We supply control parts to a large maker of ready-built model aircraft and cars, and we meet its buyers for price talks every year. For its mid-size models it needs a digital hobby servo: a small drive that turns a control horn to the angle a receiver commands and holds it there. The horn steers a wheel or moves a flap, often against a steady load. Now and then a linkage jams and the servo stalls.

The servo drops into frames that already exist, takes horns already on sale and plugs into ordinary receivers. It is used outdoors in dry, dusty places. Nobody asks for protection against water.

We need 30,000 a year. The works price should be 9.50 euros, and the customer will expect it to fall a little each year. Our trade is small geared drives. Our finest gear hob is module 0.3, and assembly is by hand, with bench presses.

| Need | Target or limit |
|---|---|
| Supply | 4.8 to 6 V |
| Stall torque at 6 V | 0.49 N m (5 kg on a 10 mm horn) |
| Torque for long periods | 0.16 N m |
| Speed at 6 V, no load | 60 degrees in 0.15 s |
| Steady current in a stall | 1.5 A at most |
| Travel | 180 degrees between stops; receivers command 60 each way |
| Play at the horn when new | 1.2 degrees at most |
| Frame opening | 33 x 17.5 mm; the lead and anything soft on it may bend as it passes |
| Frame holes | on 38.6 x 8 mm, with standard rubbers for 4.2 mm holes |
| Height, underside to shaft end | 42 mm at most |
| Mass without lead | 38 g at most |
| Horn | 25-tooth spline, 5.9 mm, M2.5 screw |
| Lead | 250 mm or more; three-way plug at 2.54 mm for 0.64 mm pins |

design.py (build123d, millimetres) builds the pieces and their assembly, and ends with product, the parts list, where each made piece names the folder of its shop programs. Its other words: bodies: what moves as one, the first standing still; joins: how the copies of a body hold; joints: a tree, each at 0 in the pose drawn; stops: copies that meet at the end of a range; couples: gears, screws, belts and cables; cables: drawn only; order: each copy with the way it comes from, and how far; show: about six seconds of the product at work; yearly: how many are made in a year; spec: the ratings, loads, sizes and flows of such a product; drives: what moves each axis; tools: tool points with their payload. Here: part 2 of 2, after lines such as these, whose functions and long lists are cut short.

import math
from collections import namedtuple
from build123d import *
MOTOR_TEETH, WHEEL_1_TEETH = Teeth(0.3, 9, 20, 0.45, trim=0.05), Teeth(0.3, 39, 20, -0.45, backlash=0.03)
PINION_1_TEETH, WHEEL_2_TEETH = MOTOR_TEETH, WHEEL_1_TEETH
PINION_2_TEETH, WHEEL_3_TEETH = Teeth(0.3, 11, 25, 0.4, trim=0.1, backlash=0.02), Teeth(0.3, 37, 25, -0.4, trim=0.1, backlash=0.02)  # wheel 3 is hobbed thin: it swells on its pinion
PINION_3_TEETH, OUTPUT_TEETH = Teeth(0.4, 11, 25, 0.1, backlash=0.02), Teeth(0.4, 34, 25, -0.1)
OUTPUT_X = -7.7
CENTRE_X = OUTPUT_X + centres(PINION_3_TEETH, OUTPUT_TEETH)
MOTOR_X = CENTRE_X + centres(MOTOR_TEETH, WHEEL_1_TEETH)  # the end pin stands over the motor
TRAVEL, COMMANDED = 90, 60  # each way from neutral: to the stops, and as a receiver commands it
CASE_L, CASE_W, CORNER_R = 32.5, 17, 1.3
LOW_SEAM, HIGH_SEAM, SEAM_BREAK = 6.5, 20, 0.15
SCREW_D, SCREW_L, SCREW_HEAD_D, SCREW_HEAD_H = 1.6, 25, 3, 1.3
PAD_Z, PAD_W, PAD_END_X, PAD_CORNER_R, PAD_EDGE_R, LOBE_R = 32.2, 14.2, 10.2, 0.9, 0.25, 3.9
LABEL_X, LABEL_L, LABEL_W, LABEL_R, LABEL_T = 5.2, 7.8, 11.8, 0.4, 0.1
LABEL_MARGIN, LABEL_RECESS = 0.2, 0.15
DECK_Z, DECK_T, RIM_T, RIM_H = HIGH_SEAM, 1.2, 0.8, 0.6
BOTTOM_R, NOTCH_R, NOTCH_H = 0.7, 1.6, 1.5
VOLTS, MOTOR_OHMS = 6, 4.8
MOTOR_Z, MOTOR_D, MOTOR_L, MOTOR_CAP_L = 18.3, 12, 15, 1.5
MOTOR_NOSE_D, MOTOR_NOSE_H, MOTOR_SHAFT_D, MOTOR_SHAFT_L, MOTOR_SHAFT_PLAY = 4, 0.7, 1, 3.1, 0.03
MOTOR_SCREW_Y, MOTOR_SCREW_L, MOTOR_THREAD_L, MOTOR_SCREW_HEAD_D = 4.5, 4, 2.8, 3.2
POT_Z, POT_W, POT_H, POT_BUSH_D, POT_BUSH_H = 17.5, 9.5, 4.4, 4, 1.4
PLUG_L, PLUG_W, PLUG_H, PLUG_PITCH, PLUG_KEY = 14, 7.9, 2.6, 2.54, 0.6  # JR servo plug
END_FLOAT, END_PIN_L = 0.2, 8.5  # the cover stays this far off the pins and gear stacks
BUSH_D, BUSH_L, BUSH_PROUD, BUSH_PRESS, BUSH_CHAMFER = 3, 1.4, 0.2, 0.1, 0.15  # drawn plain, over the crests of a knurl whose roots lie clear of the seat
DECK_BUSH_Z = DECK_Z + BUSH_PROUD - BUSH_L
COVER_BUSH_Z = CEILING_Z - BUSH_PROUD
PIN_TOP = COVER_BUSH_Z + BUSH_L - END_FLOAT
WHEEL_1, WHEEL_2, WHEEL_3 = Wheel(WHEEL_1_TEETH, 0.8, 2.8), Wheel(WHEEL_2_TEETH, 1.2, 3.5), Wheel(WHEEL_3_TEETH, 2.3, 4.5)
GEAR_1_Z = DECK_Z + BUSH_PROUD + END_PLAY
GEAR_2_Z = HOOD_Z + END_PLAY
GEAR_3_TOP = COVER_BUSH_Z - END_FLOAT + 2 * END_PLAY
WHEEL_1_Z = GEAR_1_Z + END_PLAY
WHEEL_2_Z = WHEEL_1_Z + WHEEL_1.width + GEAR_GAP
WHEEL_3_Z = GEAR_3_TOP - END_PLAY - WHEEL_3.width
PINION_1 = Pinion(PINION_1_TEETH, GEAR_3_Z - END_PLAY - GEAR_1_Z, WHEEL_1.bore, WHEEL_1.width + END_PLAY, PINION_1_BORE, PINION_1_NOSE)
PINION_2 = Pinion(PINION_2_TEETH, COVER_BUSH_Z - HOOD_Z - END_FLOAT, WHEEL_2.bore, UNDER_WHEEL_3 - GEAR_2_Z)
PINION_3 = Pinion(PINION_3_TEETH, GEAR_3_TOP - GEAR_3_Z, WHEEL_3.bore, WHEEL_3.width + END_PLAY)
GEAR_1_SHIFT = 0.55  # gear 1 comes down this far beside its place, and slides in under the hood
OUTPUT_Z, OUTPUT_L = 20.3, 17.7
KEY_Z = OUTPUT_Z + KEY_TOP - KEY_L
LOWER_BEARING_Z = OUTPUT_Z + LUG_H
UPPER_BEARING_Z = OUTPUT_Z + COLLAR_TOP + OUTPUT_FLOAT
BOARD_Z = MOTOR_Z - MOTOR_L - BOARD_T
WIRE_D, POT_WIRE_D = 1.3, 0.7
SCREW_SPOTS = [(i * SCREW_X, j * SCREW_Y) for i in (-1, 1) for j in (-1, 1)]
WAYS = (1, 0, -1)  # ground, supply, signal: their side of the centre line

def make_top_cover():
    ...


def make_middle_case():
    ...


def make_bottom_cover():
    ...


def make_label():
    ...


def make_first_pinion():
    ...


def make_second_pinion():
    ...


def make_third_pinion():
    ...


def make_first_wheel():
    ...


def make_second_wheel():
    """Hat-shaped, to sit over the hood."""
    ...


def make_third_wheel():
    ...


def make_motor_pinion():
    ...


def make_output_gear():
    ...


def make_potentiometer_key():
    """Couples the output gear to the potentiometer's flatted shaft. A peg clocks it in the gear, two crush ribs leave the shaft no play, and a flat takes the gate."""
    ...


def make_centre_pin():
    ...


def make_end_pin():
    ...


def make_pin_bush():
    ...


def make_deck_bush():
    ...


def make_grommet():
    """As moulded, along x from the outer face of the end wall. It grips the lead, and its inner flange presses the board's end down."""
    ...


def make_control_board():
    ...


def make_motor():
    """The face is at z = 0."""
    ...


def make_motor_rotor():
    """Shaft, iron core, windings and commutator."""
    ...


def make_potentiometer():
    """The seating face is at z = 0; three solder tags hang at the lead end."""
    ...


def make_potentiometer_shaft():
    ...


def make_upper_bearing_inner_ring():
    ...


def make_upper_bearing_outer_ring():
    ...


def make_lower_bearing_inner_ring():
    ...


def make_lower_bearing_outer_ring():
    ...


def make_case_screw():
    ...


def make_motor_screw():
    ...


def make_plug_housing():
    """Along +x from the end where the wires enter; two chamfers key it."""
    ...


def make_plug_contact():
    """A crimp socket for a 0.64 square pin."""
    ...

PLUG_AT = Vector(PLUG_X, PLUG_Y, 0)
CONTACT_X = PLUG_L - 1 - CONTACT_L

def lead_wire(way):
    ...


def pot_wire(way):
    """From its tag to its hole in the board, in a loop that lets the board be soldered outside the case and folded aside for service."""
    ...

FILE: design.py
if __name__ == "__main__":
    bush, case_screw, motor_screw, contact = make_pin_bush(), make_case_screw(), make_motor_screw(), make_plug_contact()
    assembly = Compound(children=[
        Location((0, 0, 0)) * make_middle_case(),  # Middle case-1
        Location((0, 0, 0)) * make_top_cover(),  # Top cover-1
        Location((0, 0, 0)) * make_bottom_cover(),  # Bottom cover-1
        Location((LABEL_X, 0, PAD_Z - LABEL_RECESS)) * make_label(),  # Label-1
        *[Location((x, y, NOTCH_H), (180, 0, 0)) * case_screw for x, y in SCREW_SPOTS],  # Case screw
        Location((CENTRE_X, 0, DECK_BUSH_Z)) * make_deck_bush(),  # Deck bush-1
        *[Location((x, 0, COVER_BUSH_Z + BUSH_L), (180, 0, 0)) * bush for x in (CENTRE_X, MOTOR_X)],  # Pin bush
        Location((CENTRE_X, 0, DECK_BUSH_Z)) * make_centre_pin(),  # Centre pin-1
        Location((MOTOR_X, 0, PIN_TOP - END_PIN_L)) * make_end_pin(),  # End pin-1
        Location((MOTOR_X, 0, MOTOR_Z)) * make_motor(),  # Motor-1
        Location((MOTOR_X, 0, MOTOR_Z)) * make_motor_rotor(),  # Motor rotor-1
        *[Location((MOTOR_X, side * MOTOR_SCREW_Y, DECK_Z)) * motor_screw for side in (1, -1)],  # Motor screw
        Location((MOTOR_X, 0, MOTOR_Z + MOTOR_SHAFT_L), (180, 0, 0)) * make_motor_pinion(),  # Motor pinion-1
        Location((CENTRE_X, 0, GEAR_1_Z)) * make_first_pinion(),  # First pinion-1
        Location((CENTRE_X, 0, WHEEL_1_Z)) * make_first_wheel(),  # First wheel-1
        Location((MOTOR_X, 0, GEAR_2_Z)) * make_second_pinion(),  # Second pinion-1
        Location((MOTOR_X, 0, WHEEL_2_Z)) * make_second_wheel(),  # Second wheel-1
        Location((CENTRE_X, 0, GEAR_3_TOP), (180, 0, 0)) * make_third_pinion(),  # Third pinion-1
        Location((CENTRE_X, 0, WHEEL_3_Z + WHEEL_3.width), (180, 0, 0)) * make_third_wheel(),  # Third wheel-1
        Location((OUTPUT_X, 0, OUTPUT_Z)) * make_output_gear(),  # Output gear-1
        Location((OUTPUT_X, 0, KEY_Z)) * make_potentiometer_key(),  # Potentiometer key-1
        Location((OUTPUT_X, 0, LOWER_BEARING_Z)) * make_lower_bearing_inner_ring(),  # Lower bearing inner ring-1
        Location((OUTPUT_X, 0, LOWER_BEARING_Z)) * make_lower_bearing_outer_ring(),  # Lower bearing outer ring-1
        Location((OUTPUT_X, 0, UPPER_BEARING_Z)) * make_upper_bearing_inner_ring(),  # Upper bearing inner ring-1
        Location((OUTPUT_X, 0, UPPER_BEARING_Z)) * make_upper_bearing_outer_ring(),  # Upper bearing outer ring-1
        Location((OUTPUT_X, 0, POT_Z)) * make_potentiometer(),  # Potentiometer-1
        Location((OUTPUT_X, 0, POT_Z)) * make_potentiometer_shaft(),  # Potentiometer shaft-1
        Location((0, 0, BOARD_Z)) * make_control_board(),  # Control board-1
        Location((-CASE_L / 2, 0, LOW_SEAM)) * make_grommet(),  # Grommet-1
        Location(PLUG_AT) * make_plug_housing(),  # Plug housing-1
        *[Location(PLUG_AT + Vector(CONTACT_X, way * PLUG_PITCH, PLUG_H / 2)) * contact for way in WAYS],  # Plug contact
    ])

MOTOR = "brushed DC motor 12 x 15, 6 V, 15500 rpm, 4.2 mN m and 1.25 A at stall"
POT = "servo potentiometer 9.5 mm, 5k linear, 220 degrees, flatted 2 mm shaft"
PLUG = "JR servo plug, 3 ways at 2.54, with crimp contacts, 3 A"
UPPER, LOWER = "ball bearing MR106 6 x 10 x 2.5", "ball bearing MR84 4 x 8 x 2"
CASE = {"material": "PA6-GF30", "finish": "#37373a plastic"}
BRASS = {"material": "brass C360", "finish": "brass"}
PINION_STEEL = {"material": "alloy steel 42CrMo4", "finish": "steel"}  # from bar that is sold hardened and tempered
PIN_STEEL = {"material": "bearing steel 100Cr6", "finish": "steel"}
BOUGHT_STEEL = {"material": "steel", "finish": "steel"}
UP, DOWN = [0, 0, 1], [0, 0, -1]

product = {
    "name": "Digital metal-gear servo",
    "yearly": 30000,
    "pieces": {
        "Top cover": {"folder": "top_cover", **CASE},
        "Middle case": {"folder": "middle_case", **CASE},
        "Bottom cover": {"folder": "bottom_cover", **CASE},
        "Label": {"folder": "label", "material": "PET", "finish": "#141416 plastic"},
        "Output gear": {"folder": "output_gear", **BRASS},
        "First wheel": {"folder": "first_wheel", **BRASS},
        "Second wheel": {"folder": "second_wheel", **BRASS},
        "Third wheel": {"folder": "third_wheel", **BRASS},
        "Motor pinion": {"folder": "motor_pinion", **BRASS},
        "First pinion": {"folder": "first_pinion", **PINION_STEEL},
        "Second pinion": {"folder": "second_pinion", **PINION_STEEL},
        "Third pinion": {"folder": "third_pinion", **PINION_STEEL},
        "Centre pin": {"folder": "centre_pin", **PIN_STEEL},
        "End pin": {"folder": "end_pin", **PIN_STEEL},
        "Pin bush": {"folder": "pin_bush", **BRASS},
        "Deck bush": {"folder": "deck_bush", **BRASS},
        "Potentiometer key": {"folder": "potentiometer_key", "material": "PA6", "finish": "white plastic"},
        "Grommet": {"folder": "grommet", "material": "rubber NBR", "finish": "black rubber"},
        "Control board": {"folder": "control_board", "material": "FR4", "finish": "green plastic"},
        "Motor": {"bought": MOTOR, "material": "steel", "finish": "zinc steel", "grams": 5.2,
                  "threads": [{"male": False, "d": SCREW_D, "pitch": 0.35, "from": [0, side * MOTOR_SCREW_Y, 0], "to": [0, side * MOTOR_SCREW_Y, -MOTOR_THREAD_L]} for side in (1, -1)]},
        "Motor rotor": {"bought": MOTOR, "material": "steel", "finish": "copper", "grams": 2.8},
        "Potentiometer": {"bought": POT, "material": "PBT-GF30", "finish": "black plastic", "grams": 0.7},
        "Potentiometer shaft": {"bought": POT, "material": "brass", "finish": "brass", "grams": 0.3},
        "Upper bearing inner ring": {"bought": UPPER, **BOUGHT_STEEL, "grams": 0.2},
        "Upper bearing outer ring": {"bought": UPPER, **BOUGHT_STEEL, "grams": 0.35},
        "Lower bearing inner ring": {"bought": LOWER, **BOUGHT_STEEL, "grams": 0.08},
        "Lower bearing outer ring": {"bought": LOWER, **BOUGHT_STEEL, "grams": 0.25},
        "Case screw": {"bought": f"TAPPING {SCREW_D}x{SCREW_L}"},
        "Motor screw": {"bought": f"ISO7045 M{SCREW_D}x{MOTOR_SCREW_L}"},
        "Plug housing": {"bought": PLUG, "material": "PA6", "finish": "black plastic", "grams": 0.25},
        "Plug contact": {"bought": PLUG, "material": "phosphor bronze", "finish": "brass", "grams": 0.07},
    },
    "bodies": {
        "case": ["Middle case-1"],
        "output": ["Output gear-1", "Potentiometer key-1", "Potentiometer shaft-1", "Lower bearing outer ring-1", "Upper bearing inner ring-1"],
        "gear 3": ["Third wheel-1", "Third pinion-1"],
        "gear 2": ["Second wheel-1", "Second pinion-1"],
        "gear 1": ["First wheel-1", "First pinion-1"],
        "rotor": ["Motor rotor-1", "Motor pinion-1"],
    },
    # The two motor screws go in with thread locker, and the train is greased; neither is listed
    "joins": [
        ["First pinion-1", "First wheel-1", "press"],
        ["Second pinion-1", "Second wheel-1", "press"],
        ["Third pinion-1", "Third wheel-1", "press"],
        ["Motor pinion-1", "Motor rotor-1", "press"],
        ["Potentiometer key-1", "Output gear-1", "press"],
        ["Potentiometer shaft-1", "Potentiometer key-1", "press"],
        ["Lower bearing inner ring-1", "Middle case-1", "press"],
        ["Upper bearing outer ring-1", "Top cover-1", "press"],
        ["Deck bush-1", "Middle case-1", "press"],
        ["Centre pin-1", "Deck bush-1", "press"],
        ["End pin-1", "Middle case-1", "press"],
        ["Pin bush-1", "Top cover-1", "press"],
        ["Pin bush-2", "Top cover-1", "press"],
        ["Potentiometer-1", "Middle case-1", "snap"],
        ["Control board-1", "Motor-1", "solder"],
        ["Label-1", "Top cover-1", "glue"],
    ],
    "joints": [
        {"name": "output", "type": "hinge", "on": "case", "moves": "output", "at": [OUTPUT_X, 0, UPPER_BEARING_Z], "axis": UP, "range": [-TRAVEL, TRAVEL]},
        {"name": "gear 3", "type": "hinge", "on": "case", "moves": "gear 3", "at": [CENTRE_X, 0, GEAR_3_TOP - PINION_3.length / 2], "axis": UP},
        {"name": "gear 2", "type": "hinge", "on": "case", "moves": "gear 2", "at": [MOTOR_X, 0, GEAR_2_Z + PINION_2.length / 2], "axis": UP},
        {"name": "gear 1", "type": "hinge", "on": "case", "moves": "gear 1", "at": [CENTRE_X, 0, GEAR_1_Z + PINION_1.length / 2], "axis": UP},
        {"name": "rotor", "type": "hinge", "on": "case", "moves": "rotor", "at": [MOTOR_X, 0, MOTOR_Z], "axis": UP},
    ],
    "stops": [{"joint": "output", "at": end, "between": ["Output gear-1", "Middle case-1"]} for end in (-TRAVEL, TRAVEL)],
    "couples": [
        {"follows": "gear 3", "drive": "output", "ratio": -OUTPUT_TEETH.count / PINION_3_TEETH.count, "between": ["Third pinion-1", "Output gear-1"]},
        {"follows": "gear 2", "drive": "gear 3", "ratio": -WHEEL_3_TEETH.count / PINION_2_TEETH.count, "between": ["Second pinion-1", "Third wheel-1"]},
        {"follows": "gear 1", "drive": "gear 2", "ratio": -WHEEL_2_TEETH.count / PINION_1_TEETH.count, "between": ["First pinion-1", "Second wheel-1"]},
        {"follows": "rotor", "drive": "gear 1", "ratio": -WHEEL_1_TEETH.count / MOTOR_TEETH.count, "between": ["Motor pinion-1", "First wheel-1"]},
    ],
    # Less the drop in lead and bridge, 4.1 mN m x 195 x 0.65 gives 0.52 N m at stall, a third of it for long periods.
    # Against the train's friction the motor makes 14000 rpm: 430 degrees a second, or 60 degrees from rest in 0.15 s.
    "drives": [{"joint": "output", "by": ["Motor-1", "Motor rotor-1"], "rated": 0.16, "peak": 0.49, "speed": 400, "brake": False}],
    # The 5 kg pull sideways on a 10 mm horn, at stall. No horn is fitted, so they stand on the spline
    "tools": [{"on": "Output gear-1", "at": [OUTPUT_X, 0, OUTPUT_Z + OUTPUT_L], "payload_kg": 5}],
    # Rails:  V+    4.8 to 6 V from the receiver, 2 A at most: red and brown wires (26 AWG) to J1, on to the H-bridge and the regulator.
    #         3V3   from regulator U2 on the board, 20 mA: microcontroller U1 and the potentiometer's track.
    # Motor:  4.8 ohms, 1.25 A at stall, from the H-bridge Q1 to Q4 (5 A), gated by U1; its two tags are soldered into the board.
    #         It bears a stall for about 20 s, and no part limits that: U1 must cut the duty to a third when the wiper stands still under full drive.
    # Sensor: the potentiometer's wiper goes to U1's ADC; three wires in a service loop from its tags to the board. U1's firmware, which closes the loop, is not part of this design.
    # Signal: pulse or serial bus on the orange wire to U1. There is no brake and no stop button: without supply there is no torque.
    # The first three wires are bonded into one flat lead
    "cables": [
        *[{"d": WIRE_D, "finish": colour, "through": lead_wire(way)} for way, colour in zip(WAYS, ("#6e3f36 plastic", "#d8323a plastic", "#e8922c plastic"))],
        *[{"d": POT_WIRE_D, "finish": colour, "through": pot_wire(way)} for way, colour in zip(WAYS, ("black plastic", "white plastic", "red plastic"))],
    ],
    "order": [
        {"put": ["Middle case-1"]},
        {"put": ["Deck bush-1"], "from": UP, "travel": 8},
        # The potentiometer goes in with its three wires on; their free ends hang 20 out of the case.
        {"put": ["Potentiometer-1", "Potentiometer shaft-1"], "from": DOWN, "travel": 25},
        {"group": "gear 1", "steps": [{"put": ["First wheel-1"]}, {"put": ["First pinion-1"], "from": UP, "travel": 4}]},
        {"put": ["@gear 1"], "path": [[-GEAR_1_SHIFT, 0, 0], [0, 0, 10]]},
        {"put": ["Centre pin-1"], "from": UP, "travel": 10},
        {"group": "motor", "steps": [{"put": ["Motor-1", "Motor rotor-1"]}, {"put": ["Motor pinion-1"], "from": UP, "travel": 4}]},
        {"put": ["@motor"], "from": DOWN, "travel": 20},
        {"put": ["Motor screw-1", "Motor screw-2"], "from": UP, "travel": 15},
        {"put": ["End pin-1"], "from": UP, "travel": 10},
        {"group": "gear 2", "steps": [{"put": ["Second wheel-1"]}, {"put": ["Second pinion-1"], "from": UP, "travel": 4}]},
        {"put": ["@gear 2"], "from": UP, "travel": 12},
        {"put": ["Lower bearing outer ring-1", "Lower bearing inner ring-1"], "from": UP, "travel": 12},
        {"group": "output", "steps": [{"put": ["Output gear-1"]}, {"put": ["Potentiometer key-1"], "from": DOWN, "travel": 10}]},
        {"put": ["@output"], "from": UP, "travel": 12},
        {"group": "gear 3", "steps": [{"put": ["Third wheel-1"]}, {"put": ["Third pinion-1"], "from": DOWN, "travel": 4}]},
        {"put": ["@gear 3"], "from": UP, "travel": 16},
        {"group": "top", "steps": [
            {"put": ["Top cover-1"]},
            {"put": ["Pin bush-1", "Pin bush-2"], "from": DOWN, "travel": 14},
            {"put": ["Upper bearing outer ring-1", "Upper bearing inner ring-1"], "from": DOWN, "travel": 15}]},
        {"put": ["@top"], "from": UP, "travel": 20},
        # Plug and grommet come already on the lead, which is soldered to the board before the board goes in
        {"put": ["Plug housing-1", *[f"Plug contact-{k + 1}" for k in range(len(WAYS))]], "from": UP, "travel": 8},
        {"put": ["Grommet-1"], "from": DOWN, "travel": 8},
        # The potentiometer's wires are soldered to the board at the start of its travel; they fold as it goes onto the motor's tags.
        {"put": ["Control board-1"], "from": DOWN, "travel": 12},
        {"put": ["Bottom cover-1"], "from": DOWN, "travel": 10},
        {"put": [f"Case screw-{k + 1}" for k in range(len(SCREW_SPOTS))], "from": DOWN, "travel": 28},
        {"put": ["Label-1"], "from": UP, "travel": 8},
    ],
    "show": [
        {"move": {"output": COMMANDED}, "seconds": 1},
        {"move": {"output": -COMMANDED}, "seconds": 2},
        {"move": {"output": COMMANDED / 2}, "seconds": 1.5},
        {"move": {"output": -COMMANDED / 2}, "seconds": 1},
        {"move": {"output": 0}, "seconds": 0.5},
    ],
    "spec": {"grams": 32, "volts": VOLTS, "watts": VOLTS**2 / MOTOR_OHMS, "loads": [{"joint": "output", "newton_metres": 0.49}]},
}
